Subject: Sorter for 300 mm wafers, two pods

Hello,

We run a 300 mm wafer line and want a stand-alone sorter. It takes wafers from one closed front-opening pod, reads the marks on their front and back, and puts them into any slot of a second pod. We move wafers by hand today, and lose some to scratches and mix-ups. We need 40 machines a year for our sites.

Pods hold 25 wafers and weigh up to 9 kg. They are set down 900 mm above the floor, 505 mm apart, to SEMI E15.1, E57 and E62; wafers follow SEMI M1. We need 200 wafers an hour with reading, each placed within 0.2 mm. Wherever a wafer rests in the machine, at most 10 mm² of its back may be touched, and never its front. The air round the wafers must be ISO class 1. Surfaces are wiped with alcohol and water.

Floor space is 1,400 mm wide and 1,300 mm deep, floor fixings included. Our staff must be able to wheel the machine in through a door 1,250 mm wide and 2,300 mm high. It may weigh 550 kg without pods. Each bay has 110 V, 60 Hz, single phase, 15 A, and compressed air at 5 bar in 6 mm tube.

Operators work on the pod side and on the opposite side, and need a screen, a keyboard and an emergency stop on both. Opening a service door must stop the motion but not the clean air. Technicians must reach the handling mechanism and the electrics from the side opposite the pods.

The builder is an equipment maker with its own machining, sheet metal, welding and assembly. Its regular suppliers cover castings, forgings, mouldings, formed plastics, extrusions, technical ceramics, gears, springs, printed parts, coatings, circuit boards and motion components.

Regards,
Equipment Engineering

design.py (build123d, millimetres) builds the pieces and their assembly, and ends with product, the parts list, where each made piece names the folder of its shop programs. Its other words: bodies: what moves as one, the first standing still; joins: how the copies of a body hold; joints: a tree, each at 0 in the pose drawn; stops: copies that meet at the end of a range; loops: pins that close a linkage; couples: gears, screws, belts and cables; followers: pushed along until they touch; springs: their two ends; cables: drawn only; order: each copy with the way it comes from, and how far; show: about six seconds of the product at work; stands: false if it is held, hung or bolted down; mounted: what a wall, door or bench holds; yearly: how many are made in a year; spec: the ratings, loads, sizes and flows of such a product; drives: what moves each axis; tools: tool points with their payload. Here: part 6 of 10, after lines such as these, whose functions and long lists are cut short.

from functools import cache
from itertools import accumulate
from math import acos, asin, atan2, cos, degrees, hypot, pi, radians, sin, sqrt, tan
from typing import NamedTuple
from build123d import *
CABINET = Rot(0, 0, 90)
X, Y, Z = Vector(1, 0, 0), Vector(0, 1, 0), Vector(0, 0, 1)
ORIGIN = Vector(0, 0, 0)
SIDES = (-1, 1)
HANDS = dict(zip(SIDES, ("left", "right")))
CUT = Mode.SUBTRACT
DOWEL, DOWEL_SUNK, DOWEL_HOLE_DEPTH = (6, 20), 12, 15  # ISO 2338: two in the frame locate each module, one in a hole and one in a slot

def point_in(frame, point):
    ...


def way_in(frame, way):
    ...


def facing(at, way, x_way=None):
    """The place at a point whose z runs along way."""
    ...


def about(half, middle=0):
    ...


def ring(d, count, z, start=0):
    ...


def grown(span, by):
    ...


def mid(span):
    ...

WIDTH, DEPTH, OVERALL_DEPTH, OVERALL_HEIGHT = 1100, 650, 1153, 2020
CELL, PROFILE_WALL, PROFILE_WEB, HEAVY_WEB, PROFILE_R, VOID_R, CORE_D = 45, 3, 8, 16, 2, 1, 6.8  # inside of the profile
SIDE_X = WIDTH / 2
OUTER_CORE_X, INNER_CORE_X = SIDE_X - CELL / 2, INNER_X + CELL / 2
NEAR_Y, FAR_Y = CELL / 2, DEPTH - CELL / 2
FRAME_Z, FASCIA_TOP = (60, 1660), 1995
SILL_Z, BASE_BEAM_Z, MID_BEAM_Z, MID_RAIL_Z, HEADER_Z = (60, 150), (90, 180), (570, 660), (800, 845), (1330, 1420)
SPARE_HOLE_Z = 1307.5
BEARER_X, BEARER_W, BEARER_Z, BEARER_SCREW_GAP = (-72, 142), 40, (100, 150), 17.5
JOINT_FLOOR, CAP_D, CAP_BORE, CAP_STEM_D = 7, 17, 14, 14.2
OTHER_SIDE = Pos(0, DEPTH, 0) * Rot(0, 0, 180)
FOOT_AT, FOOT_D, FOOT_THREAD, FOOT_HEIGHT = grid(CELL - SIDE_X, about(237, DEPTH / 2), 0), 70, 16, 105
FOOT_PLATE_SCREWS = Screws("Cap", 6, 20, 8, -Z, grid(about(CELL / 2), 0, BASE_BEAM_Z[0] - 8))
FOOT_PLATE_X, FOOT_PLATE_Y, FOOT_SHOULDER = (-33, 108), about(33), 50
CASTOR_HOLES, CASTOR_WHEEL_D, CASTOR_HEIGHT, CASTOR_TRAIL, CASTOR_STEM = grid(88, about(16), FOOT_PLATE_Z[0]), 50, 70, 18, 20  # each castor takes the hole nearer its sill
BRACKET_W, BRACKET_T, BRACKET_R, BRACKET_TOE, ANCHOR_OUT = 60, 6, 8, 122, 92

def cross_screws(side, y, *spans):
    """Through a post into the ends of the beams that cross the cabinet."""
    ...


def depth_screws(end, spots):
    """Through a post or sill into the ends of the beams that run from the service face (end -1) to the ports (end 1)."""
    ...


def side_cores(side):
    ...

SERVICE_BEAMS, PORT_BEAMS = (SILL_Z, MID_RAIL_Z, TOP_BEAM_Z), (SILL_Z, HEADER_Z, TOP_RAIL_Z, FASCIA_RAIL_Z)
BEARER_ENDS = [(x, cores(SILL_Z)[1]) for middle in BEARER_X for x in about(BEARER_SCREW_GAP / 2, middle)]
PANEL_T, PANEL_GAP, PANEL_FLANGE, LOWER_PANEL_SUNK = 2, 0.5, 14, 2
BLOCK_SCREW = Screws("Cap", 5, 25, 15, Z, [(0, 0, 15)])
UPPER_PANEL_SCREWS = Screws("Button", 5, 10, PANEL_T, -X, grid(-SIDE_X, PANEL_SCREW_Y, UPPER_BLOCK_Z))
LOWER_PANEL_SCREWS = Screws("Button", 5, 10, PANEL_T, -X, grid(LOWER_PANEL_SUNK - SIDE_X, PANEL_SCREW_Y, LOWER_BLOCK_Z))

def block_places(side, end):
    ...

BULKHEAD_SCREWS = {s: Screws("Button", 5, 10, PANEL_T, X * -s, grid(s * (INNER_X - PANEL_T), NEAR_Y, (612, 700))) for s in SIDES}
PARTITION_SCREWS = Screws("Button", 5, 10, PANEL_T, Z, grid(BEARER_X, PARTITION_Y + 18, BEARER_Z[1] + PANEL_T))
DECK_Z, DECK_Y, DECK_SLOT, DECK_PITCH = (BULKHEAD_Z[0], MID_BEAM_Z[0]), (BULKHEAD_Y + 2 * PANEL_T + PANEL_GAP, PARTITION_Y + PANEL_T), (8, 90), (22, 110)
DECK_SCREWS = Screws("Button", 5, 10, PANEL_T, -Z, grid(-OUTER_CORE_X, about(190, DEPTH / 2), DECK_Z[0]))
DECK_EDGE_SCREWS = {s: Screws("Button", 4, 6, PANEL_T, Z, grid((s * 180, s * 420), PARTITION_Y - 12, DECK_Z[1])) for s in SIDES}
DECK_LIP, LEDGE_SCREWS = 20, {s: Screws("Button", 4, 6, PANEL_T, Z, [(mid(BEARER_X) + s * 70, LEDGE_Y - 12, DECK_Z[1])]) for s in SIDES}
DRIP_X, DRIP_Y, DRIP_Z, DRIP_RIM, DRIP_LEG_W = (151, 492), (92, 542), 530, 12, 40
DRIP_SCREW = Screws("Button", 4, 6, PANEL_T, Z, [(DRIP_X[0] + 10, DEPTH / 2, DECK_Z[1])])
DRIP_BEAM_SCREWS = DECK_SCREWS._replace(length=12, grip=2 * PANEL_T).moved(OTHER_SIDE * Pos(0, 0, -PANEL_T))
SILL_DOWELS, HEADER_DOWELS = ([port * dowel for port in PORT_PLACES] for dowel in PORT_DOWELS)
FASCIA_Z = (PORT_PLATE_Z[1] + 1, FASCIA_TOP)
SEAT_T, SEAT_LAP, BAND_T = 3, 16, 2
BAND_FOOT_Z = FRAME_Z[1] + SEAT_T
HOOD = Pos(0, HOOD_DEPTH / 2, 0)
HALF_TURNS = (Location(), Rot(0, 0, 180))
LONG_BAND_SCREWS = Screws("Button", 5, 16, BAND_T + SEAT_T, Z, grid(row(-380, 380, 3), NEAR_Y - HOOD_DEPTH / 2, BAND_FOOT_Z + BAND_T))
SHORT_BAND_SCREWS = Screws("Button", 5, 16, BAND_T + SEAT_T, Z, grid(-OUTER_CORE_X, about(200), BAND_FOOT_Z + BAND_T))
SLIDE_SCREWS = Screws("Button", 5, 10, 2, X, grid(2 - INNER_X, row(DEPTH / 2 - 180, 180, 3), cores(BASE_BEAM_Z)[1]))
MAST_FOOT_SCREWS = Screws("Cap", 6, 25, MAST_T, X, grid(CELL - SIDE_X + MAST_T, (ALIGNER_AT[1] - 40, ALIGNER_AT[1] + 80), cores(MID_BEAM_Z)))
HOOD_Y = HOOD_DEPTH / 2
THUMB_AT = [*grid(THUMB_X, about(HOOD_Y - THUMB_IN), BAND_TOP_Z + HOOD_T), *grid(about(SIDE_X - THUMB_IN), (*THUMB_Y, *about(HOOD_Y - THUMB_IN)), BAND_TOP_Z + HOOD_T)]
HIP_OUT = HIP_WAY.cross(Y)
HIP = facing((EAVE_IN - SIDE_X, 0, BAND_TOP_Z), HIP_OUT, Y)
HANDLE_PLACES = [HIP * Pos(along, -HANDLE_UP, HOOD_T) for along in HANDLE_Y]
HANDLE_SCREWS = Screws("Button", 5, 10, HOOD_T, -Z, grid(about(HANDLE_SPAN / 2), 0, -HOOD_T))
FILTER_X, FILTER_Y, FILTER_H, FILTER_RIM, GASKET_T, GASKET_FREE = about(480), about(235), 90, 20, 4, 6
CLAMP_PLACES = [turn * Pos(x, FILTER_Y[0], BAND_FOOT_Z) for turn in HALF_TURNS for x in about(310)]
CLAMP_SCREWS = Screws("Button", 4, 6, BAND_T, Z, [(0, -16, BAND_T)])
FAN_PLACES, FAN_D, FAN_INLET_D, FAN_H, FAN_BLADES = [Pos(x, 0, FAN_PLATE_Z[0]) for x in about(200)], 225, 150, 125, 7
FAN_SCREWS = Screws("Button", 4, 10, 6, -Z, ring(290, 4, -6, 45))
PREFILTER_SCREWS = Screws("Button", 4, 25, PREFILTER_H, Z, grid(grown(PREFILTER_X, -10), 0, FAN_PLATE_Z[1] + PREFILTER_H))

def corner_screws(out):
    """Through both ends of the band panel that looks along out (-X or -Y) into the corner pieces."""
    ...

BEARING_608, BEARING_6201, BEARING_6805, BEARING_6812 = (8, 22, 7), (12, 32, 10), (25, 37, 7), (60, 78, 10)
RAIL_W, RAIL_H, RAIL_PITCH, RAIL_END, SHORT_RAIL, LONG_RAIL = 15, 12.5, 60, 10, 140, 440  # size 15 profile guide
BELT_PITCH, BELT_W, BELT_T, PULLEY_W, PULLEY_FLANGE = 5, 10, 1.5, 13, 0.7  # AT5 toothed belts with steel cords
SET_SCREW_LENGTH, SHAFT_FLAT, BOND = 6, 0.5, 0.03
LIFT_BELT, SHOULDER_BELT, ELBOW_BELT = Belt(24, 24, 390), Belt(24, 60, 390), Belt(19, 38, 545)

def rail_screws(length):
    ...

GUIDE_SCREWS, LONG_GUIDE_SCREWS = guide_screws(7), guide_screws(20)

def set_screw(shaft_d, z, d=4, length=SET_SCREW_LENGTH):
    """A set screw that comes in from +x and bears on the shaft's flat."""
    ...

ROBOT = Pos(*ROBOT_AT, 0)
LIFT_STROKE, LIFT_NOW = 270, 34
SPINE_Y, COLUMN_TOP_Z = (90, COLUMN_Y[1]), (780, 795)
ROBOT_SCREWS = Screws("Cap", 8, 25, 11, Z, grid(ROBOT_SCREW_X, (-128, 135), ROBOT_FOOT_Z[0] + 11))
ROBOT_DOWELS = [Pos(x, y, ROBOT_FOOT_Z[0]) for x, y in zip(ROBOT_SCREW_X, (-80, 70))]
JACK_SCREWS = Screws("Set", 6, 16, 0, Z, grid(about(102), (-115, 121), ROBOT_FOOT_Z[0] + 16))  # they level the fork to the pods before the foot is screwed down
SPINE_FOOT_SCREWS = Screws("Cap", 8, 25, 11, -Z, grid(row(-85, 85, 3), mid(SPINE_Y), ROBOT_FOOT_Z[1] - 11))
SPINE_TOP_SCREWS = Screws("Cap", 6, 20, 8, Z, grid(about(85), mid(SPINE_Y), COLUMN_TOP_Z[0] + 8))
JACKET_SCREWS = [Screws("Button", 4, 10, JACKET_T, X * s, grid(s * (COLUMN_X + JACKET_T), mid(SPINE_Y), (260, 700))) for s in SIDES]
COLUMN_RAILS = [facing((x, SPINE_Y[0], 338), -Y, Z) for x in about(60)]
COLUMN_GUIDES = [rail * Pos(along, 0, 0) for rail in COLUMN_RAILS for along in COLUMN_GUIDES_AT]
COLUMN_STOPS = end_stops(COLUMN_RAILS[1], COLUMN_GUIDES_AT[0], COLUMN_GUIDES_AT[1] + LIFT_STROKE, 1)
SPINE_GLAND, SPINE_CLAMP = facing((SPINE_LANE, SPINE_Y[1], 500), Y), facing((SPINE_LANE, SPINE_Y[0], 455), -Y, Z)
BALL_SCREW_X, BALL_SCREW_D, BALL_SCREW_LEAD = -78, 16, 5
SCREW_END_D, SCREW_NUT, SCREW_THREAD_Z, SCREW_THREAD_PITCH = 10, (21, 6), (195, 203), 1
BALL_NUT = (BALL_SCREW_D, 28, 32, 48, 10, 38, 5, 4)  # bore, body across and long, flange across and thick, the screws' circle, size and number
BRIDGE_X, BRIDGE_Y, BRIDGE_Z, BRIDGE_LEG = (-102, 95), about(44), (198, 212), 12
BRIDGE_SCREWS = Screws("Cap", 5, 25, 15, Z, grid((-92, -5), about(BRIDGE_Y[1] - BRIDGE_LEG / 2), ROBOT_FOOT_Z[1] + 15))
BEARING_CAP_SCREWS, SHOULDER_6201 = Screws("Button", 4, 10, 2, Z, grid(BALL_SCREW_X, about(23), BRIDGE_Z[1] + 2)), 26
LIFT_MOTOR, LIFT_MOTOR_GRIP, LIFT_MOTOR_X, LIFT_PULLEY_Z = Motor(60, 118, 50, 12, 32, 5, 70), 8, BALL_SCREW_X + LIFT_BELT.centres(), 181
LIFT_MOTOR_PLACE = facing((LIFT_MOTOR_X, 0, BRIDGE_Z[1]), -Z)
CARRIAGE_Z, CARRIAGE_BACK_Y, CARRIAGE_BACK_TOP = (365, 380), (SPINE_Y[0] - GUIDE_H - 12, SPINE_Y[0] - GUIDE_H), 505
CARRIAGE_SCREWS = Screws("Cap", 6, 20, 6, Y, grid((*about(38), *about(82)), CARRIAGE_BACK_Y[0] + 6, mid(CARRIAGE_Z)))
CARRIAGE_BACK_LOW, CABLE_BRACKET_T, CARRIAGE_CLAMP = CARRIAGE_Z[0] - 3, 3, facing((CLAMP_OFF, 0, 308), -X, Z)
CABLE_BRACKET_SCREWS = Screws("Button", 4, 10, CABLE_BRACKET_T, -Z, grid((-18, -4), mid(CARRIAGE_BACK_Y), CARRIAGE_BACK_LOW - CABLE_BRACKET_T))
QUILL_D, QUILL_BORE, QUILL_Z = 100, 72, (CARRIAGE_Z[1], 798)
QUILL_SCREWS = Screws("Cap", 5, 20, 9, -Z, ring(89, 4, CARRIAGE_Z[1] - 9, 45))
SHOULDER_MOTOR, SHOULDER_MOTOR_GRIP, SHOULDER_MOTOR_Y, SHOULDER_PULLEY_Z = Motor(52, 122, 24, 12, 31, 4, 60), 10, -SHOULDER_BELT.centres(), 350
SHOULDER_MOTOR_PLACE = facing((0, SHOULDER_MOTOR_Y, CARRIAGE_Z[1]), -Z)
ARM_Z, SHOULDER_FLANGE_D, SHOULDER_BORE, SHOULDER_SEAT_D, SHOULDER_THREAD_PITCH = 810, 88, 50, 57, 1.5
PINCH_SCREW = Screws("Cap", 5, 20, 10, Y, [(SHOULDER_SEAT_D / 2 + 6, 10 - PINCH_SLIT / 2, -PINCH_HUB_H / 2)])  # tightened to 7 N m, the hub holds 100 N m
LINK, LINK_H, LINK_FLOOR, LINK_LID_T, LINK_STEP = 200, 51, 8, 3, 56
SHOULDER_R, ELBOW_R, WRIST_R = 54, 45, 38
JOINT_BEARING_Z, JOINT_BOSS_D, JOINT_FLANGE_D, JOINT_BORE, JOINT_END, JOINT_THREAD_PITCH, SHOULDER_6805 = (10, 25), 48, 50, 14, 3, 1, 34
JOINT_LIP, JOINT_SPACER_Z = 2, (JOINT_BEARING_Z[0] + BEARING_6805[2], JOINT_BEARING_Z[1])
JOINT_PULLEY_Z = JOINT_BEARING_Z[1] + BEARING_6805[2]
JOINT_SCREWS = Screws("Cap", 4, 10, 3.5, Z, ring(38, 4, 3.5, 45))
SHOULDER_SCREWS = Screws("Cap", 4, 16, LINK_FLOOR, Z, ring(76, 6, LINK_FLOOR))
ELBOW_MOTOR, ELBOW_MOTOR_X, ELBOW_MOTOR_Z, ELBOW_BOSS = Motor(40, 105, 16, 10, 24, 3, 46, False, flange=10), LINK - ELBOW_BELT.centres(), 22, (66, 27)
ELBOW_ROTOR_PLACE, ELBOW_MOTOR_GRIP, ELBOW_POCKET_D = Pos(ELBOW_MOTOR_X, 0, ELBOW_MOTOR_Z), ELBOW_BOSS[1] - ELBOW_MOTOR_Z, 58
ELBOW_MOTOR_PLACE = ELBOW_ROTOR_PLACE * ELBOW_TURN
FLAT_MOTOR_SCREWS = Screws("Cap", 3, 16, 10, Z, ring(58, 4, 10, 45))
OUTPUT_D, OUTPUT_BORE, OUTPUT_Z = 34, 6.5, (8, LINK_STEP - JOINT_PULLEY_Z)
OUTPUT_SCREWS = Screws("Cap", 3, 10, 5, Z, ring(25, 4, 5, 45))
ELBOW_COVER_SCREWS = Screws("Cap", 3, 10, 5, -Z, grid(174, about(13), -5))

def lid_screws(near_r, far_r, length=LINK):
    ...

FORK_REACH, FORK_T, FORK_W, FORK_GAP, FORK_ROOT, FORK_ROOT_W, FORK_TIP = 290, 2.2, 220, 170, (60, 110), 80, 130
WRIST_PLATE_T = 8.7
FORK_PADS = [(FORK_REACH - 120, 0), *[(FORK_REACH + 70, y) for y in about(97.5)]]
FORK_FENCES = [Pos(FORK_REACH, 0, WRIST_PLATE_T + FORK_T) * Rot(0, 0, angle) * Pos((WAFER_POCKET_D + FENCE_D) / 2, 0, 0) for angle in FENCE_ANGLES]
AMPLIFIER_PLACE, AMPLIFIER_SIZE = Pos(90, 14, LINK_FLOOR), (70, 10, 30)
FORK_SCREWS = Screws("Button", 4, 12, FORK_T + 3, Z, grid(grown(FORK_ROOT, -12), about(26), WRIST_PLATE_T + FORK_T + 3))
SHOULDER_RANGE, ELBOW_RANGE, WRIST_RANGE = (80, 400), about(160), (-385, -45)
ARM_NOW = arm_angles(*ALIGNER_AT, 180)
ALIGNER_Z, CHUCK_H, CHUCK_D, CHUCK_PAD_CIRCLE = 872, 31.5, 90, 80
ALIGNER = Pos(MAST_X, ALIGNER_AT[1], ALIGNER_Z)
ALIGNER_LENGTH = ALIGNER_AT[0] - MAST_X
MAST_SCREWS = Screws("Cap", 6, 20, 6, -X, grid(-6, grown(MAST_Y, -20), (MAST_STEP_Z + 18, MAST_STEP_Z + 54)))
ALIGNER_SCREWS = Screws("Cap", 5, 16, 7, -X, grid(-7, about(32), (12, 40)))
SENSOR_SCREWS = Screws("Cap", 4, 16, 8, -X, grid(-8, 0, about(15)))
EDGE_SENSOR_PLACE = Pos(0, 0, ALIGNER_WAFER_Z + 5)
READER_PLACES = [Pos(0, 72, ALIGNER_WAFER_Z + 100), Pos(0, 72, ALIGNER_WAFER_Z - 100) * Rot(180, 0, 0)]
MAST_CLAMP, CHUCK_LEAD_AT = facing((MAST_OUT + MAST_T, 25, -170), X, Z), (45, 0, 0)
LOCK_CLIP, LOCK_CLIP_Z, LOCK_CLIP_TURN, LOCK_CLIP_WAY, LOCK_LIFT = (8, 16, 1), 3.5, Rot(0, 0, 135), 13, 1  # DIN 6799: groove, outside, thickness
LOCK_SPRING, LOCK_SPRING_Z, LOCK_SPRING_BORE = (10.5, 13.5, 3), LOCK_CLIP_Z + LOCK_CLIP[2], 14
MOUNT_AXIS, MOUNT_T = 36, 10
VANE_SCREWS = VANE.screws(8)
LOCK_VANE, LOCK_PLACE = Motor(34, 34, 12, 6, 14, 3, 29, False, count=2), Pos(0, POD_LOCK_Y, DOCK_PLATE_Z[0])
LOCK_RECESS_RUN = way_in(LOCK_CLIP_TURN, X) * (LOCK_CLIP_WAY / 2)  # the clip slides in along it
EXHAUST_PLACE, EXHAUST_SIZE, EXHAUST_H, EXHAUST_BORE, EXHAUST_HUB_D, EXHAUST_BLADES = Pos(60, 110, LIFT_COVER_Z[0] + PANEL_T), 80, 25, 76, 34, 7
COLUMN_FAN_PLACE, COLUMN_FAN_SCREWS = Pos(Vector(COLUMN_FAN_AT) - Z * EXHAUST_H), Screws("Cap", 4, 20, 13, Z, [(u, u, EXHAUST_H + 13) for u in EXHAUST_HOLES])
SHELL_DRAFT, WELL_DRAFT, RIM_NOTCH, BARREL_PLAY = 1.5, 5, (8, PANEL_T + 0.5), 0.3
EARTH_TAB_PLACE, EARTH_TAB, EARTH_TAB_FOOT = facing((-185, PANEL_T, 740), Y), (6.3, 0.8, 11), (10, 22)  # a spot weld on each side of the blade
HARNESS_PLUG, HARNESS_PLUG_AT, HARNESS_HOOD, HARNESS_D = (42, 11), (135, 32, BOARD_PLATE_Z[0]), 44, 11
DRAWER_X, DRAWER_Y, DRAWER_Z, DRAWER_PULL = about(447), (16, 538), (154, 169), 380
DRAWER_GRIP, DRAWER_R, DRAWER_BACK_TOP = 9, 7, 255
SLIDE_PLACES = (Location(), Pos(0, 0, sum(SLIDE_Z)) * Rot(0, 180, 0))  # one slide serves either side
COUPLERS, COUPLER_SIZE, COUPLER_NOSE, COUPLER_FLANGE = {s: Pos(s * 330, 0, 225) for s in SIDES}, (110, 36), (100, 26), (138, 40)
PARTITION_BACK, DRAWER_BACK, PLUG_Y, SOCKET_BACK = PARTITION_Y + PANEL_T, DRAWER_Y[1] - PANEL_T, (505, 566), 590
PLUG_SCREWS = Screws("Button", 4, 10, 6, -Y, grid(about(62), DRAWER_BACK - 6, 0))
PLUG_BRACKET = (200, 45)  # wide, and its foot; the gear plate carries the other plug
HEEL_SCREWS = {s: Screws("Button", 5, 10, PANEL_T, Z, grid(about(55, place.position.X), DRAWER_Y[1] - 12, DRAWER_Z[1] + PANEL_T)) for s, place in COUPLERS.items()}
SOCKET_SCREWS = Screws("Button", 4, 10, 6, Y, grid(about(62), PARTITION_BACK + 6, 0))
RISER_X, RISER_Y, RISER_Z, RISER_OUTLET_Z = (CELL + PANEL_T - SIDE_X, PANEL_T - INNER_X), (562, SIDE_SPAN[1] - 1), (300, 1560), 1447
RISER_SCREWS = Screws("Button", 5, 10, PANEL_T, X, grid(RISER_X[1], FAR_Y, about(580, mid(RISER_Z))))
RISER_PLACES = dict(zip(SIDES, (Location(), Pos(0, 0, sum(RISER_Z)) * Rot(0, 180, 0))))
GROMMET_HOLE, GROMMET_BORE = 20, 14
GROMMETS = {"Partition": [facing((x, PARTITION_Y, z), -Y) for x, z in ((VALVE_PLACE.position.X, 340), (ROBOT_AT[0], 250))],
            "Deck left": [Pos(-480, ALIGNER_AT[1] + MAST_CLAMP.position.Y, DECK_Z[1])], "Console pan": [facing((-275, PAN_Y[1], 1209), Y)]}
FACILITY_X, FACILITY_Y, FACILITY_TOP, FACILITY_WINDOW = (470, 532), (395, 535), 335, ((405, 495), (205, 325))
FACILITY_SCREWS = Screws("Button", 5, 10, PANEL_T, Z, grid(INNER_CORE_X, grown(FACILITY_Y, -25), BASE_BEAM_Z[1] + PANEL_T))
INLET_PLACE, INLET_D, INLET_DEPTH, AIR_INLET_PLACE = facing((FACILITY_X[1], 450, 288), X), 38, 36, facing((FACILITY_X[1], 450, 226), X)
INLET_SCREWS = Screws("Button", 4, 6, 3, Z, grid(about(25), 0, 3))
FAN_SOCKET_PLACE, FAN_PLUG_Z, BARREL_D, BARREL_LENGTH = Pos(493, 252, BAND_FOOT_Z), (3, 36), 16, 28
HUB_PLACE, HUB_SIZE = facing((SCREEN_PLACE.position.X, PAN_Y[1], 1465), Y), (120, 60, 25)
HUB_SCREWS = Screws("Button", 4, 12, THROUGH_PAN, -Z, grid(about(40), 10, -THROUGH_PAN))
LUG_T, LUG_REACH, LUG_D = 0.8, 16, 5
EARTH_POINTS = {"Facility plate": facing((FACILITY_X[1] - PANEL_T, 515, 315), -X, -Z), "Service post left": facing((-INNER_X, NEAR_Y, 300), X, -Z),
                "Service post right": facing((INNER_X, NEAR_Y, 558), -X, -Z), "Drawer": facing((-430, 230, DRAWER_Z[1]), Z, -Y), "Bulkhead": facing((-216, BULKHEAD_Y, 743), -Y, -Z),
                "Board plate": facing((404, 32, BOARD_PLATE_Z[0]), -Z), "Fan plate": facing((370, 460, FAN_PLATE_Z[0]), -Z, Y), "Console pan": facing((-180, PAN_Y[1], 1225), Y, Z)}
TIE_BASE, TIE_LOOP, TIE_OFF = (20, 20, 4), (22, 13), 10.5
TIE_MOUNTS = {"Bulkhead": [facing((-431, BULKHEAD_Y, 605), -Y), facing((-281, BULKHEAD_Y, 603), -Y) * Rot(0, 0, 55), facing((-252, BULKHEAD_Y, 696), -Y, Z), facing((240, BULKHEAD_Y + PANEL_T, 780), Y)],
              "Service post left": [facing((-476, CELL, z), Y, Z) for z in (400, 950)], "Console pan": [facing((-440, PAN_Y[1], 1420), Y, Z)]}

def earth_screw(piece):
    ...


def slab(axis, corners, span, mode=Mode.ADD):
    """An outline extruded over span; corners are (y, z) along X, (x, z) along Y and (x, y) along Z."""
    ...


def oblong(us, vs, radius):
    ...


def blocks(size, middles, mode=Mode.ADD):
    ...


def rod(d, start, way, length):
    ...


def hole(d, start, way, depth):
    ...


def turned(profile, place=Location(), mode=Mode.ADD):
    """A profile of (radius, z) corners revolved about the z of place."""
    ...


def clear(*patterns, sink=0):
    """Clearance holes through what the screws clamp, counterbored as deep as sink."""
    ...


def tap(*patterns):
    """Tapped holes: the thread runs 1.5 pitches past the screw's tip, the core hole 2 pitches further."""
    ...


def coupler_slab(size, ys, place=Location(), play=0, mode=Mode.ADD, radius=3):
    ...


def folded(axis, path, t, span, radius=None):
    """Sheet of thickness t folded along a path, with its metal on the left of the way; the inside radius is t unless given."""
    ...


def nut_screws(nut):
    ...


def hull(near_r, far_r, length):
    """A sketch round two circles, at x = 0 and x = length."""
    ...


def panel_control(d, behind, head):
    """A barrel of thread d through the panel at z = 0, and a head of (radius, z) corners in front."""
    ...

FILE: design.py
def make_riser():
    """A duct against the port post, screwed to its inner face by two tabs; turned end for end, it serves the other side."""
    (left, right), (front, back) = RISER_X, RISER_Y
    leg = (right - PANEL_T, right)
    with BuildPart() as p:
        folded(Z, [(left, back), (left, front), (right, front), (right, back)], PANEL_T, RISER_Z)
        for _, y, z in RISER_SCREWS.at:
            slab(X, oblong((back - 10, y + 12), about(15, z), 4), leg)
        for z in (RISER_OUTLET_Z, sum(RISER_Z) - RISER_OUTLET_Z):
            slab(X, oblong((front + 14, DEPTH), about(22, z), 6), leg, CUT)
        clear(RISER_SCREWS)
    return p.part


def make_facility_plate():
    (inner, face), low = FACILITY_X, BASE_BEAM_Z[1]
    with BuildPart() as p:
        folded(Y, [(inner, low), (face, low), (face, FACILITY_TOP)], PANEL_T, FACILITY_Y)
        hole(INLET_D + 0.5, INLET_PLACE.position, -X, PANEL_T)
        hole(BARREL_D + BARREL_PLAY, AIR_INLET_PLACE.position, -X, PANEL_T)
        clear(FACILITY_SCREWS)
        tap(INLET_SCREWS.moved(INLET_PLACE), earth_screw("Facility plate"))
    return p.part


def make_drip_tray():
    """Hangs by three legs under all the right deck's slots, as a roof over the mains gear and the drives; the air leaves over its rims."""
    (left, right), (front, back), rim, top, bend = DRIP_X, DRIP_Y, DRIP_Z + DRIP_RIM, DECK_Z[0], 2 * PANEL_T + 1
    with BuildPart() as p:
        folded(X, [(front, rim), (front, DRIP_Z), (back, DRIP_Z), (back, rim)], PANEL_T, grown(DRIP_X, -bend))
        folded(Y, [(left, rim), (left, DRIP_Z), (right, DRIP_Z), (right, rim)], PANEL_T, grown(DRIP_Y, -bend))
        for x, y, _ in DRIP_SCREW.at:
            folded(Y, [(x + 6, top), (left, top), (left, rim)], PANEL_T, about(DRIP_LEG_W / 2, y))
        for x, y, _ in DRIP_BEAM_SCREWS.at:
            folded(Y, [(x + 6, top), (right - PANEL_T, top), (right - PANEL_T, rim)], PANEL_T, about(DRIP_LEG_W / 2, y))
        clear(DRIP_BEAM_SCREWS)
        tap(DRIP_SCREW)
    return p.part


def plug_seat(place):
    coupler_slab(COUPLER_NOSE, (DRAWER_BACK, DRAWER_Y[1]), place, 1, CUT)
    tap(PLUG_SCREWS.moved(place))


def make_plug_bracket():
    with BuildPart() as p:
        folded(X, [(DRAWER_Y[1] - PLUG_BRACKET[1], DRAWER_Z[1]), (DRAWER_Y[1], DRAWER_Z[1]), (DRAWER_Y[1], DRAWER_BACK_TOP)], PANEL_T, about(PLUG_BRACKET[0] / 2, COUPLERS[-1].position.X))
        plug_seat(COUPLERS[-1])
        clear(HEEL_SCREWS[-1])
    return p.part


def make_mains_inlet():
    """NEMA L5-15: three locking blades in a well."""
    r, flange = INLET_D / 2, INLET_SCREWS.grip
    with BuildPart() as p:
        turned([(0, -INLET_DEPTH), (r, -INLET_DEPTH), (r, 0), (31, 0), (31, flange), (r - 1.5, flange), (r - 1.5, -18), (0, -18)])
        with BuildSketch(Plane.XY.offset(-18)):
            with PolarLocations(8, 3):
                Rectangle(1.5, 6)
        extrude(amount=17)
        clear(INLET_SCREWS)
    return p.part


def make_air_inlet():
    """A bulkhead elbow for 6 mm tube; the inner leg points along x."""
    elbow = (0, 0, 7 - BARREL_LENGTH)
    with BuildPart() as p:
        panel_control(BARREL_D, BARREL_LENGTH, [(10, 0), (10, 5), (6, 5), (6, 10), (0, 10)])
        hole(6, (0, 0, 10), -Z, 16)
        hole(4.5, (0, 0, 10), -Z, BARREL_LENGTH + 6)
        hole(4, elbow, X, BARREL_D)
    return p.part


def make_fan_socket():
    with BuildPart() as p:
        panel_control(BARREL_D, BARREL_LENGTH, [(10, 0), (10, FAN_PLUG_Z[0]), (BARREL_D / 2, FAN_PLUG_Z[0]), (BARREL_D / 2, 11), (0, 11)])
    return p.part


def make_fan_plug():
    low, top = FAN_PLUG_Z
    with BuildPart() as p:
        turned([(BARREL_D / 2, low), (10, low), (10, 16), (9, 16), (8, top), (0, top), (0, 12), (BARREL_D / 2, 12)])
    return p.part


def make_console_hub():
    w, h, depth = HUB_SIZE
    with BuildPart() as p:
        slab(Z, oblong(about(w / 2), about(h / 2), 3), (0, depth))
        tap(HUB_SCREWS)
    return p.part


def make_grommet():
    bore, neck, lip = GROMMET_BORE / 2, GROMMET_HOLE / 2, GROMMET_HOLE / 2 + 1.5
    with BuildPart() as p:
        turned([(bore, 2), (lip + 1, 2, 1), (lip + 1, 0), (neck, 0), (neck, -PANEL_T), (lip, -PANEL_T), (neck - 0.5, -PANEL_T - 2.5), (bore, -PANEL_T - 2.5)])
    return p.part


def make_earth_tab():
    w, t, h = EARTH_TAB
    with BuildPart() as p:
        slab(Z, oblong(*[about(v / 2) for v in EARTH_TAB_FOOT], 2), (0, t))
        slab(Y, [(-w / 2, 0), (w / 2, 0), (w / 2, h, 1), (-w / 2, h, 1)], about(t / 2))
    return p.part


def make_earth_lug():
    with BuildPart() as p:
        extrude(hull(4, 2, 9), LUG_T)
        rod(LUG_D, (7, 0, LUG_D / 2 + 0.2), X, LUG_REACH - 7)
        hole(4.3, ORIGIN, Z, LUG_T)
    return p.part


def make_tie_mount():
    loop = (about(TIE_LOOP[0] / 2), about(TIE_LOOP[1] / 2, TIE_OFF))
    with BuildPart() as p:
        blocks(TIE_BASE, [(0, 0, TIE_BASE[2] / 2)])
        slab(X, oblong(*[grown(span, 1) for span in loop], 5), about(2))
        slab(X, oblong(*loop, 4), about(2), CUT)
    return p.part


def make_cable_tie():
    with BuildPart() as p:
        rod(HARNESS_D + 2, (0, 0, -2), Z, 4)
        blocks((5, 5, 5), [(HARNESS_D / 2 + 2.5, 0, 0)])
        hole(HARNESS_D, (0, 0, -3), Z, 6)
    return p.part


# ======== Where each copy goes, in the order of assembly ========

PLACES, BODIES, ORDER = {}, {"frame": []}, []
JOINS, JOINTS, STOPS, LOOPS, COUPLES, FOLLOWERS, SPRINGS, DRIVES = [], [], [], [], [], [], [], []


def listed(vector):
    return [round(v, 6) + 0.0 for v in vector]


class Bench(NamedTuple):
    """Where copies are put together: a datum, the body that they belong to, and the steps so far. Ways are those that a copy comes from."""

    frame: Location
    body: str
    steps: list

    def on(self, body=None, place=Location()):
        return Bench(self.frame * place, body or self.body, self.steps)

    def aside(self, body=None, place=Location()):
        """A bench of its own, for a group that is mounted later."""
        return Bench(self.frame * place, body or self.body, [])

    def point(self, point=ORIGIN):
        return listed(point_in(self.frame, point))

    def way(self, way):
        return listed(way_in(self.frame, way))

    def copies(self, piece, *places):
        names = []
        for place in places or [Location()]:
            PLACES.setdefault(piece, []).append(self.frame * place)
            names.append(f"{piece}-{len(PLACES[piece])}")
        BODIES.setdefault(self.body, []).extend(names)
        return names

    def step(self, names, way, **words):
        """way: a vector as long as the travel, or a list of such moves."""
        if isinstance(way, list):
            words["path"] = [self.way(move) for move in way]
        elif way:
            words.update({"from": self.way(way.normalized()), "travel": round(way.length, 1)})
        self.steps.append({"put": names, **words})

    def put(self, piece, way, *places, join=None, **words):
        """Puts copies of a piece, each with the join (kind, other copy) if given, and returns the first one's name."""
        names = self.copies(piece, *places)
        self.step(names, way, **words)
        JOINS.extend([name, join[1], join[0]] for name in names if join)
        return names[0]

    def unit(self, fixed, moving, other, way, place=Location(), moving_place=None):
        """Puts both parts of a bought unit; the moving one belongs to the body named other."""
        names = self.copies(fixed, place) + self.on(other).copies(moving, moving_place or place)
        self.step(names, way)
        return names

    def screw(self, *patterns, sunk=0, via=()):
        """sunk: how deep the heads lie; via: the further moves that lead out of a closed room."""
        for s in patterns:
            way = s.out * (s.length + sunk + 5)
            self.put(f"{s.kind} screw M{s.d}x{s.length}", [way, *via] if via else way, *[facing(p, s.out, Plane(ORIGIN, z_dir=s.out).x_dir) for p in s.at])

    def mount(self, name, group, way, **words):
        self.steps.append({"group": name, "steps": group.steps})
        self.step(["@" + name], way, **words)

    def joint(self, name, kind, at, axis, span=None, **words):
        """A joint that moves the body of the same name."""
        JOINTS.append({"name": name, "type": kind, "on": self.body, "moves": name, "at": self.point(at), "axis": self.way(axis), **({"range": list(span)} if span else {}), **words})


def drive(joint, by, rated, peak, speed, brake=False):
    DRIVES.append({"joint": joint, "by": by, "rated": rated, "peak": peak, "speed": speed, "brake": brake})


cabinet = Bench(CABINET, "frame", ORDER)


def capped(screws, depth):
    """Frame screws go down their counterbores, and caps close these."""
    cabinet.screw(screws)
    return [facing(Vector(p) + screws.out * (depth - JOINT_FLOOR), screws.out) for p in screws.at]


def dowels(host, *places):
    cabinet.put("Dowel", way_in(places[0], Z) * DOWEL[1], *[place * Pos(0, 0, -DOWEL_SUNK) for place in places], join=("press", host))


def wiring_aids(bench, piece):
    """The grommets, tie mounts and earth point that a piece carries."""
    bench, host = bench._replace(frame=CABINET), f"{piece}-1"
    for place in GROMMETS.get(piece, []):
        bench.put("Grommet", way_in(place, Z) * 10, place, join=("snap", host))
    for place in TIE_MOUNTS.get(piece, []):
        bench.put("Tie mount", way_in(place, Z) * 20, place, join=("glue", host))
    if piece in EARTH_POINTS:
        bench.put("Earth lug", earth_screw(piece).out * 10, EARTH_POINTS[piece])
        bench.screw(earth_screw(piece))


def build_frame():
    cabinet.put("Bearer", Z * 100, *[Pos(x, 0, 0) for x in BEARER_X])
    for end, piece in zip(SIDES, ("Service sill", "Port sill")):
        cabinet.put(piece, Y * (100 * end))
        cabinet.screw(depth_screws(end, BEARER_ENDS))
    cabinet.put("Hole cap", Y * -20, *[facing((x, 0, z), -Y) for x, z in BEARER_ENDS], join=("press", "Service sill-1"))
    for (side, hand), place in zip(HANDS.items(), (Location(), OTHER_SIDE)):
        ladder = cabinet.aside()
        posts = [ladder.put(f"Service post {hand}", Z * 100)]
        wiring_aids(ladder, f"Service post {hand}")
        for piece, at in (("Base beam", place), ("Mid beam", place), ("Top beam", Pos(OUTER_CORE_X * (1 + side), 0, 0))):
            ladder.put(piece, Y * 100, at)
        ladder.screw(depth_screws(-1, side_cores(side)))
        posts.append(ladder.put(f"Port post {hand}", Y * 100))
        ladder.screw(depth_screws(1, side_cores(side)))
        ladder.put("Post cap", Z * 20, Pos(side * (SIDE_X - CELL), FAR_Y, FASCIA_TOP), join=("press", posts[1]))
        ladder.put("Riser", X * (-100 * side), RISER_PLACES[side])
        ladder.screw(RISER_SCREWS.moved(RISER_PLACES[side]))
        base = ladder.on(place=place)
        base.put("Foot plate", Z * -100, *map(Pos, FOOT_AT))
        base.screw(FOOT_PLATE_SCREWS.moved(*map(Pos, FOOT_AT)))
        base.put("Castor", Z * -100, *[Pos(foot) * Pos(at) for foot, at in zip(FOOT_AT, CASTOR_HOLES)])
        for number, at in enumerate(FOOT_AT, 1):
            foot = base.aside(place=Pos(at))
            foot.put("Levelling foot", Z * 50)
            foot.put("Foot nut", Z * 60, Pos(0, 0, FOOT_SHOULDER + BRACKET_T))
            base.mount(f"{hand} foot {number}", foot, Z * -150)
        cabinet.mount(f"{hand} side frame", ladder, X * (150 * side))
        if side < 0:
            for piece in ("Mid rail", "Lintel", "Port header", "Top rail", "Fascia rail"):
                cabinet.put(piece, X * 100)
        for end, name, y, beams in zip(SIDES, posts, (NEAR_Y, FAR_Y), (SERVICE_BEAMS, PORT_BEAMS)):
            spare = [facing((side * SIDE_X, y, SPARE_HOLE_Z), X * side)] * (end > 0)
            cabinet.put("Hole cap", X * (20 * side), *capped(cross_screws(side, y, *beams), 2 * CELL), *spare, join=("press", name))
            cabinet.put("Hole cap", Y * (20 * end), *[facing((x, y + end * CELL / 2, z), Y * end) for x, z in side_cores(side) if end < 0 or abs(x) == OUTER_CORE_X and z < FASCIA_Z[0]], join=("press", name))
            cabinet.put("Panel block", X * (60 * side), *block_places(side, end))
            cabinet.screw(BLOCK_SCREW.moved(*block_places(side, end)), sunk=10)
    dowels("Port sill-1", *SILL_DOWELS)
    dowels("Port header-1", *HEADER_DOWELS)


def fit_slides():
    for place, turn in zip(SLIDE_PLACES, (Location(), OTHER_SIDE)):
        cabinet.on(place=place).put("Slide track", X * 30)
        cabinet.on(place=turn).screw(SLIDE_SCREWS)
        cabinet.on("drawer", place).put("Slide runner", Y * 650)


def fit_bay_walls():
    cabinet.put("Bulkhead", [Y * 100, Z * 1500])
    cabinet.screw(*BULKHEAD_SCREWS.values())
    wiring_aids(cabinet, "Bulkhead")
    wall = cabinet.aside()
    wall.put("Partition", Y * 50)
    wiring_aids(wall, "Partition")
    wall.put("Drawer socket", Y * 80, *COUPLERS.values())
    wall.screw(SOCKET_SCREWS.moved(*COUPLERS.values()))
    cabinet.mount("partition", wall, [Z * 45, Y * -150, Z * 1900])
    cabinet.screw(PARTITION_SCREWS)


def fit_inlets():
    inlets = cabinet.aside()
    inlets.put("Facility plate", Z * 50)
    wiring_aids(inlets, "Facility plate")
    inlets.put("Mains inlet", X * 50, INLET_PLACE)
    inlets.screw(INLET_SCREWS.moved(INLET_PLACE))
    control(inlets, "Air inlet", BARREL_D, AIR_INLET_PLACE, PANEL_T)
    cabinet.mount("inlets", inlets, X * 120)
    cabinet.screw(FACILITY_SCREWS, via=[Y * -130, X * 150])

def fit_decks():
    for side, hand in HANDS.items():
        cabinet.put(f"Deck {hand}", X * (650 * side))
        cabinet.screw(DECK_EDGE_SCREWS[side], LEDGE_SCREWS[side])
    cabinet.put("Drip tray", X * 450)
    cabinet.screw(DECK_SCREWS, DRIP_BEAM_SCREWS, DRIP_SCREW)
    wiring_aids(cabinet, "Deck left")


def fit_side_panels():
    for side, lower in ((cabinet, "Lower side panel"), (cabinet.on(place=OTHER_SIDE), "Facility panel")):
        side.put("Upper side panel", X * -60)
        side.screw(UPPER_PANEL_SCREWS)
        side.put(lower, X * -60)
        side.screw(LOWER_PANEL_SCREWS)


def anchor():
    """On site, after the machine has been rolled in and levelled."""
    for side in (cabinet, cabinet.on(place=OTHER_SIDE)):
        side.put("Floor bracket", X * -120, *map(Pos, FOOT_AT))
        side.put("Floor anchor", Z * 40, *[Pos(x - ANCHOR_OUT, y, BRACKET_T) for x, y, _ in FOOT_AT])


def fit_fan_filter_unit():
    top = cabinet.on(place=HOOD)
    seat = top.aside()
    seat.put("Filter gasket", Z * 30, Pos(0, 0, BAND_FOOT_Z), join=("glue", seat.put("Filter seat", Z * 30)))
    control(seat, "Fan socket", BARREL_D, FAN_SOCKET_PLACE, SEAT_T)
    top.mount("filter seat", seat, [Z * 100, Y * -25, Z * 300])
    top.put("Main filter", Z * 400, Pos(0, 0, BAND_FOOT_Z + GASKET_T))
    top.put("Filter clamp", Z * 400, *CLAMP_PLACES)
    top.screw(CLAMP_SCREWS.moved(*CLAMP_PLACES))
    top.put("Fan plug", Z * 400, FAN_SOCKET_PLACE)
    band = top.aside()
    for turn in HALF_TURNS:
        half = band.on(place=turn)
        half.put("Band corner", Y * -60, Pos(-SIDE_X, -HOOD_Y, 0), Pos(SIDE_X, -HOOD_Y, 0) * Rot(0, 0, 90))
        half.put("Band long", Y * -60)
        half.screw(*corner_screws(-Y))
    for turn in HALF_TURNS:
        band.on(place=turn).put("Band short", X * -60)
        band.on(place=turn).screw(*corner_screws(-X))
    top.mount("band", band, Z * 400)
    for turn in HALF_TURNS:
        top.on(place=turn).screw(LONG_BAND_SCREWS, via=[Y * 28, Z * 200])
        top.on(place=turn).screw(SHORT_BAND_SCREWS, via=[X * 28, Z * 200])
    hood = top.aside()
    plate = hood.put("Fan plate", Z * 100)
    long_sides = [hood.on(place=turn).put("Hood long side", Y * -100, join=("weld", plate)) for turn in HALF_TURNS]
    short_sides = [hood.on(place=turn).put("Hood short side", X * -200, HIP, join=("weld", plate)) for turn in HALF_TURNS]
    JOINS.extend([a, b, "weld"] for a in long_sides for b in short_sides)  # TIG, ground flush
    wiring_aids(hood, "Fan plate")
    for turn in HALF_TURNS:
        hood.on(place=turn).put("Hood handle", HIP_OUT * 60, *HANDLE_PLACES)
        hood.on(place=turn).screw(HANDLE_SCREWS.moved(*HANDLE_PLACES))
    for name, place in zip(("fan A", "fan B"), FAN_PLACES):
        drive(name, hood.unit("Fan case", "Fan impeller", name, Z * -200, place), 0.35, 0.5, 15000)
        hood.screw(FAN_SCREWS.moved(place))
        hood.joint(name, "hinge", place.position + Z * (40 - FAN_H), Z)
    hood.put("Prefilter", Z * 60)
    hood.screw(PREFILTER_SCREWS)
    top.mount("hood", hood, Z * 300)
    top.put("Thumb screw", Z * 30, *map(Pos, THUMB_AT))


def bearing(bench, size, turning, way, place, housing=None):
    """A ball bearing's two rings, the outer one pressed into its housing; returns (outer, inner)."""
    rings = bench.unit(f"Bearing {size} outer ring", f"Bearing {size} inner ring", turning, way, place)
    JOINS.extend([[rings[0], housing, "press"]] if housing else [])
    return rings


def pulley(bench, piece, bore, way, place):
    """A pulley with its set screw, which is turned to face the open side."""
    group = bench.aside(place=place)
    name = group.put(piece, Z * 20)
    group.put(f"Set screw M4x{SET_SCREW_LENGTH}", X * 30, facing(set_screw(bore, (PULLEY_W + 1) / 2).at[0], X))
    bench.mount(name.lower().replace("-", " no "), group, way)
    return name


def belt(bench, piece, place, follows, driven_by, wheels):
    COUPLES.append({"follows": follows, "drive": driven_by, "between": wheels, "belt": bench.put(piece, None, place, in_place="wound")})


def elbow_drive(link, tub):
    """Two bearings with both spacers, pulley, shaft and lock nut, and the belt from the motor's pulley. The shaft's flat goes to the open side."""
    far, motor = Pos(LINK, 0, 0), Pos(ELBOW_MOTOR_X, 0, JOINT_PULLEY_Z)
    spindle = link.on("elbow", far * Rot(0, 0, 135 + (ARM_NOW[1] + 45) % 90))
    _, lower = bearing(link, 6805, "elbow", Z * 60, far * Pos(0, 0, JOINT_BEARING_Z[0]), tub)
    link.put("Bearing spacer", Z * 60, far * Pos(0, 0, JOINT_SPACER_Z[0]), join=("glue", tub))  # retaining compound
    spindle.put("Inner spacer", Z * 60, Pos(0, 0, JOINT_SPACER_Z[0]))
    _, upper = bearing(link, 6805, "elbow", Z * 60, far * Pos(0, 0, JOINT_BEARING_Z[1]), tub)
    wheel = spindle.put(f"Pulley {ELBOW_BELT.wheel}", Z * 40, Pos(0, 0, JOINT_PULLEY_Z))
    shaft = spindle.put("Joint shaft", Z * 70)  # pressed in with the lower inner ring on a mandrel
    JOINS.extend([ring_name, shaft, "press"] for ring_name in (lower, upper))
    spindle.put("Joint lock nut", Z * -30, Pos(0, 0, JOINT_BEARING_Z[0] - 6))
    spindle.screw(set_screw(BEARING_6805[0], JOINT_PULLEY_Z + (PULLEY_W + 1) / 2), sunk=11, via=[Z * 40])
    pinion = pulley(link.on("elbow motor"), f"Pulley {ELBOW_BELT.pinion}", ELBOW_MOTOR.shaft_d, Z * 40, motor)
    belt(link, "Elbow belt", motor, "elbow motor", "elbow", [pinion, wheel])
    link.joint("elbow", "hinge", (LINK, 0, JOINT_BEARING_Z[1]), Z, from_pose(ELBOW_RANGE, ARM_NOW[1]))
    link.joint("elbow motor", "hinge", (ELBOW_MOTOR_X, 0, JOINT_BEARING_Z[1]), Z)


def flat_drive(link, joint, length, span=None, now=0):
    """The actuator at a link's far end, whose own bearing carries the next body."""
    place = Pos(length, 0, JOINT_PULLEY_Z)
    drive(joint, link.unit("Flat motor", "Flat motor shaft", joint, Z * 70, place, place * Rot(0, 0, now)), 1.5, 4, 360)
    link.screw(FLAT_MOTOR_SCREWS.moved(place), sunk=10)
    link.joint(joint, "hinge", (length, 0, JOINT_PULLEY_Z + mid(OUTPUT_Z)), Z, span and from_pose(span, now))


def from_pose(span, now):
    return [round(end - now, 1) for end in span]


def build_carriage(robot):
    lift = robot.aside("lift", Pos(0, 0, LIFT_NOW))
    quill = lift.put("Quill", Z * 100)
    inner = [bearing(lift, 6812, "shoulder", Z * way, Pos(0, 0, z), quill)[1] for z, way in ((QUILL_Z[0], -30), (QUILL_Z[1] - BEARING_6812[2], 30))]
    shaft = lift.on("shoulder").put("Shoulder shaft", Z * 480, Rot(0, 0, ARM_NOW[0]))
    JOINS.extend([ring_name, shaft, "press"] for ring_name in inner)
    lift.on("shoulder").put("Shoulder lock nut", Z * -50, Pos(0, 0, QUILL_Z[0] - 8))
    lift.put("Carriage plate", Z * -60)
    lift.screw(QUILL_SCREWS)
    drive("shoulder", lift.unit("Shoulder motor", "Shoulder motor shaft", "shoulder motor", Z * 60, SHOULDER_MOTOR_PLACE), 12, 30, 240)
    hub = lift.on("shoulder", Pos(0, 0, SHOULDER_PULLEY_Z) * Rot(0, 0, ARM_NOW[0]))
    wheel = hub.put(f"Pulley {SHOULDER_BELT.wheel}", Z * -40, join=("clamp", shaft))
    hub.screw(PINCH_SCREW, sunk=20)
    pinion = pulley(lift.on("shoulder motor"), f"Pulley {SHOULDER_BELT.pinion}", SHOULDER_MOTOR.shaft_d, Z * -40, Pos(0, SHOULDER_MOTOR_Y, SHOULDER_PULLEY_Z))
    belt(lift, "Shoulder belt", Pos(0, SHOULDER_MOTOR_Y, SHOULDER_PULLEY_Z) * Rot(0, 0, 90), "shoulder motor", "shoulder", [pinion, wheel])
    lift.screw(SHOULDER_MOTOR.screws(SHOULDER_MOTOR_GRIP).moved(SHOULDER_MOTOR_PLACE))
    lift.joint("shoulder", "hinge", (0, 0, QUILL_Z[1]), Z, from_pose(SHOULDER_RANGE, ARM_NOW[0]))
    lift.joint("shoulder motor", "hinge", SHOULDER_MOTOR_PLACE.position, Z)
    lift.put("Lift ball nut", Z * 60, Pos(BALL_SCREW_X, 0, CARRIAGE_Z[1]))
    lift.screw(nut_screws(BALL_NUT).moved(Pos(BALL_SCREW_X, 0, CARRIAGE_Z[1])))
    return lift


def exhaust_fan(bench, joint, place, way, screws):
    drive(joint, bench.unit("Exhaust case", "Exhaust impeller", joint, way, place), 0.003, 0.005, 18000)
    bench.screw(screws.moved(place), sunk=4)
    bench.joint(joint, "hinge", place.position + Z * (EXHAUST_H / 2), -Z)


def build_column(robot):
    robot.put("Robot foot", Z * 50)
    robot.put("Spine", Z * 50)
    robot.screw(SPINE_FOOT_SCREWS, JACK_SCREWS)
    exhaust_fan(robot, "exhaust robot", COLUMN_FAN_PLACE, Z * -40, COLUMN_FAN_SCREWS)
    robot.put("Long rail", Y * -30, *COLUMN_RAILS)
    robot.screw(rail_screws(LONG_RAIL).moved(*COLUMN_RAILS))
    lift = robot.on("lift", Pos(0, 0, LIFT_NOW))
    lift.put("Guide block", Z * 450, *COLUMN_GUIDES)
    robot.put("End stop", Y * -30, *COLUMN_STOPS)
    robot.put("Cable clamp", Y * -30, SPINE_CLAMP)
    robot.put("Cable gland", Y * 30, SPINE_GLAND)
    lift.put("Carriage back", Y * -50)
    lift.screw(GUIDE_SCREWS.moved(*COLUMN_GUIDES))
    lift.put("Cable bracket", Y * -100)
    lift.screw(CABLE_BRACKET_SCREWS)
    lift.put("Cable clamp", X * -30, CARRIAGE_CLAMP)
    bridge = robot.aside()
    seat = bridge.put("Drive bridge", Z * 50)
    drive("lift", bridge.unit("Lift motor", "Lift motor shaft", "lift motor", Z * 60, LIFT_MOTOR_PLACE), 700, 2000, 250, brake=True)
    bridge.screw(LIFT_MOTOR.screws(LIFT_MOTOR_GRIP).moved(LIFT_MOTOR_PLACE))
    low = bearing(bridge, 6201, "lift screw", Z * 30, Pos(BALL_SCREW_X, 0, BRIDGE_Z[1] - BEARING_6201[2]), seat)
    bridge.put("Bearing cap", Z * 30)
    bridge.screw(BEARING_CAP_SCREWS)
    screw = bridge.on("lift screw").put("Lift ball screw", Z * 60, Pos(BALL_SCREW_X, 0, 0) * HALF_TURNS[1], join=("press", low[1]))
    bridge.on("lift screw").put("Screw lock nut", Z * -40, Pos(BALL_SCREW_X, 0, BRIDGE_Z[1] - BEARING_6201[2] - SCREW_NUT[1]))
    bridge.on("lift screw").put("Lift key", [X * 6, Z * -40], Pos(BALL_SCREW_X, 0, 0) * HALF_TURNS[1], join=("press", screw))
    wheels = [pulley(bridge.on("lift motor"), f"Pulley {LIFT_BELT.pinion}", LIFT_MOTOR.shaft_d, Z * -40, Pos(LIFT_MOTOR_X, 0, LIFT_PULLEY_Z)),
              pulley(bridge.on("lift screw"), "Screw pulley", SCREW_END_D, Z * -40, Pos(BALL_SCREW_X, 0, LIFT_PULLEY_Z) * HALF_TURNS[1])]
    belt(bridge, "Lift belt", Pos(BALL_SCREW_X, 0, LIFT_PULLEY_Z), "lift motor", "lift screw", wheels)
    bridge.mount("carriage", build_carriage(robot), Z * 500)
    high = bearing(bridge, 6201, "lift screw", Z * 30, Pos(BALL_SCREW_X, 0, COLUMN_TOP_Z[0]))  # pressed on at the bench, the carriage on a stand and the screw's lower end on an anvil
    JOINS.append([high[1], screw, "press"])
    robot.mount("lift drive", bridge, Y * -250)
    robot.screw(BRIDGE_SCREWS, sunk=30, via=[X * -150])
    lift.screw(CARRIAGE_SCREWS)
    robot.put("Float spring", Z * 30, Pos(BALL_SCREW_X, 0, COLUMN_TOP_Z[0] + BEARING_6201[2]))
    robot.put("Column top", Z * 100)
    robot.screw(SPINE_TOP_SCREWS)
    robot.put("Column jacket", Y * -260)
    robot.screw(*JACKET_SCREWS)
    robot.joint("lift", "slide", (0, SPINE_Y[0], CARRIAGE_BACK_TOP), Z, (-LIFT_NOW, LIFT_STROKE - LIFT_NOW))
    robot.joint("lift screw", "hinge", (BALL_SCREW_X, 0, BRIDGE_Z[1]), Z)
    robot.joint("lift motor", "hinge", LIFT_MOTOR_PLACE.position, Z)
    COUPLES.append({"follows": "lift screw", "drive": "lift", "ratio": -360 / BALL_SCREW_LEAD, "between": [screw, "Lift ball nut-1"], "unit": True})


def fit_robot():
    robot = cabinet.aside(place=ROBOT)
    build_column(robot)
    upper = robot.aside("shoulder", Pos(0, 0, ARM_Z + LIFT_NOW) * Rot(0, 0, ARM_NOW[0]))
    tub = upper.put("Upper arm", Z * 50)
    drive("elbow", upper.unit("Elbow motor", "Elbow motor shaft", "elbow motor", Z * -70, ELBOW_MOTOR_PLACE, ELBOW_ROTOR_PLACE), 6, 15, 300)
    elbow_drive(upper, tub)
    upper.screw(ELBOW_MOTOR.screws(ELBOW_MOTOR_GRIP).moved(ELBOW_MOTOR_PLACE))
    upper.put("Elbow cover", Z * -30)
    upper.screw(ELBOW_COVER_SCREWS, sunk=8)
    robot.mount("upper arm", upper, Z * 120)
    upper = upper._replace(steps=robot.steps)
    upper.screw(SHOULDER_SCREWS)
    upper.put("Upper arm lid", Z * 20)
    upper.screw(lid_screws(SHOULDER_R, ELBOW_R))
    fore = upper.aside("elbow", Pos(LINK, 0, LINK_STEP) * Rot(0, 0, ARM_NOW[1]))
    fore.put("Forearm", Z * 50)
    flat_drive(fore, "wrist", LINK, WRIST_RANGE, ARM_NOW[2])
    fore.put("Fibre amplifier", Z * 60, AMPLIFIER_PLACE, join=("glue", "Forearm-1"))
    robot.mount("forearm", fore, Z * 50)
    fore = fore._replace(steps=robot.steps)
    fore.screw(JOINT_SCREWS)
    fore.put("Forearm lid", Z * 20)
    fore.screw(lid_screws(ELBOW_R, WRIST_R))
    hand = fore.on("wrist", Pos(LINK, 0, LINK_STEP) * Rot(0, 0, ARM_NOW[2]))
    hand.put("Wrist plate", Z * 20)
    hand.screw(OUTPUT_SCREWS)
    fork = hand.put("Fork", Z * 20)
    hand.put("Fork clamp", Z * 20)
    hand.screw(FORK_SCREWS)
    hand.put("Wafer pad", Z * 10, *[Pos(x, y, WRIST_PLATE_T + FORK_T) for x, y in FORK_PADS], join=("glue", fork))
    hand.put("Wafer fence", Z * 10, *FORK_FENCES, join=("glue", fork))
    hand.put("Wafer sensor", Z * 10, join=("glue", fork))
    for k, place in enumerate(ROBOT_DOWELS, 1):
        dowels(f"Bearer-{k}", ROBOT * place)
    cabinet.mount("robot", robot, Z * 1900)
    cabinet.screw(ROBOT_SCREWS.moved(ROBOT), sunk=30, via=[X * 700])
    return hand._replace(steps=ORDER)


def fit_aligner():
    aligner = cabinet.aside(place=ALIGNER)
    aligner.put("Aligner body", Z * 50)
    flat_drive(aligner, "chuck", ALIGNER_LENGTH)
    aligner.put("Aligner lid", Z * 20)
    aligner.screw(lid_screws(ELBOW_R, ELBOW_R, ALIGNER_LENGTH))
    top = aligner.on("chuck", Pos(ALIGNER_LENGTH, 0, LINK_STEP))
    chuck = top.put("Chuck", Z * 20)
    top.screw(OUTPUT_SCREWS, sunk=CHUCK_H)
    top.put("Wafer pad", Z * 10, *map(Pos, ring(CHUCK_PAD_CIRCLE, 3, CHUCK_H)), join=("glue", chuck))
    aligner.put("Aligner mast", X * -30)
    aligner.screw(ALIGNER_SCREWS, sunk=5)
    aligner.put("Edge sensor", Y * -100, EDGE_SENSOR_PLACE)
    aligner.put("ID reader", Y * 100, *READER_PLACES)
    aligner.screw(SENSOR_SCREWS.moved(EDGE_SENSOR_PLACE, *READER_PLACES), sunk=4)
    foot = cabinet.on(place=ALIGNER)
    foot.put("Aligner foot", [Z * 100, X * -150])
    cabinet.screw(MAST_FOOT_SCREWS, via=[Y * 170, Z * 1200])
    foot.put("Cable clamp", [X * 30, Z * 60, X * -150], MAST_CLAMP)
    cabinet.mount("aligner", aligner, X * -320)
    foot.screw(MAST_SCREWS, sunk=6)


def screw_axis(bench, joint, piece, motor, place, grip, nut, lead, sense, rating):
    """A stepper whose shaft is the screw that runs in nut; sense is 1 if the joint moves the way the shaft points."""
    rotor, along = joint + " screw", way_in(place, Z)
    parts = bench.unit(f"{piece} motor", f"{piece} screw", rotor, along * -(motor.shaft_length + 20), place)
    bench.screw(motor.screws(grip).moved(place), sunk=8 * (grip < MOUNT_T))
    bench.joint(rotor, "hinge", place.position, along)
    COUPLES.append({"follows": rotor, "drive": joint, "ratio": -sense * 360 / lead, "between": [parts[1], nut], "unit": True})
    drive(joint, parts, *rating)


def flange_nut(bench, piece, nut, place):
    name = bench.put(piece, way_in(place, Z) * (nut[2] + 10), place)
    bench.screw(nut_screws(nut).moved(place))
    return name


def vane_axis(bench, joint, piece, vane, rating, place, sense=1, flat=Location()):
    drive(joint, bench.unit(piece, f"{piece} shaft", joint, way_in(place, Z) * -30, place, place * flat), *rating)
    bench.screw(vane.screws(VANE_SCREWS.grip).moved(place))
    bench.joint(joint, "hinge", place.position, way_in(place, Z) * sense, (0, 90))
    return bench.on(joint, place)


def fit_pod_lock(table, plate, tag, undocked):
    turn, hold = f"pod lock {tag}", f"pod hold {tag}"
    tee, spring_top = table.on(hold, LOCK_PLACE), LOCK_SPRING_Z + LOCK_SPRING[2]
    head, spring = tee.put("Pod lock head", Z * 30), tee.put("Pod lock spring", Z * -20, Pos(0, 0, LOCK_SPRING_Z))
    clip = tee.put("Pod lock clip", [LOCK_RECESS_RUN * 2, Z * -20], Pos(0, 0, LOCK_CLIP_Z) * LOCK_CLIP_TURN * HALF_TURNS[1], join=("snap", head))
    vane_axis(table, turn, "Lock actuator", LOCK_VANE, (0.65, 0.78, 180), LOCK_PLACE).joint(hold, "slide", Z * spring_top, Z, (0, LOCK_LIFT))
    STOPS.extend({"joint": hold, "at": at, "between": [name, plate]} for at, name in ((0, head), (LOCK_LIFT, clip)))
    FOLLOWERS.append({"joint": hold, "between": [head, plate if undocked else "Pod-1"], "toward": -1})
    SPRINGS.append({"copy": spring, "from": [hold, tee.point(Z * LOCK_SPRING_Z)], "to": [table.body, tee.point(Z * spring_top)]})
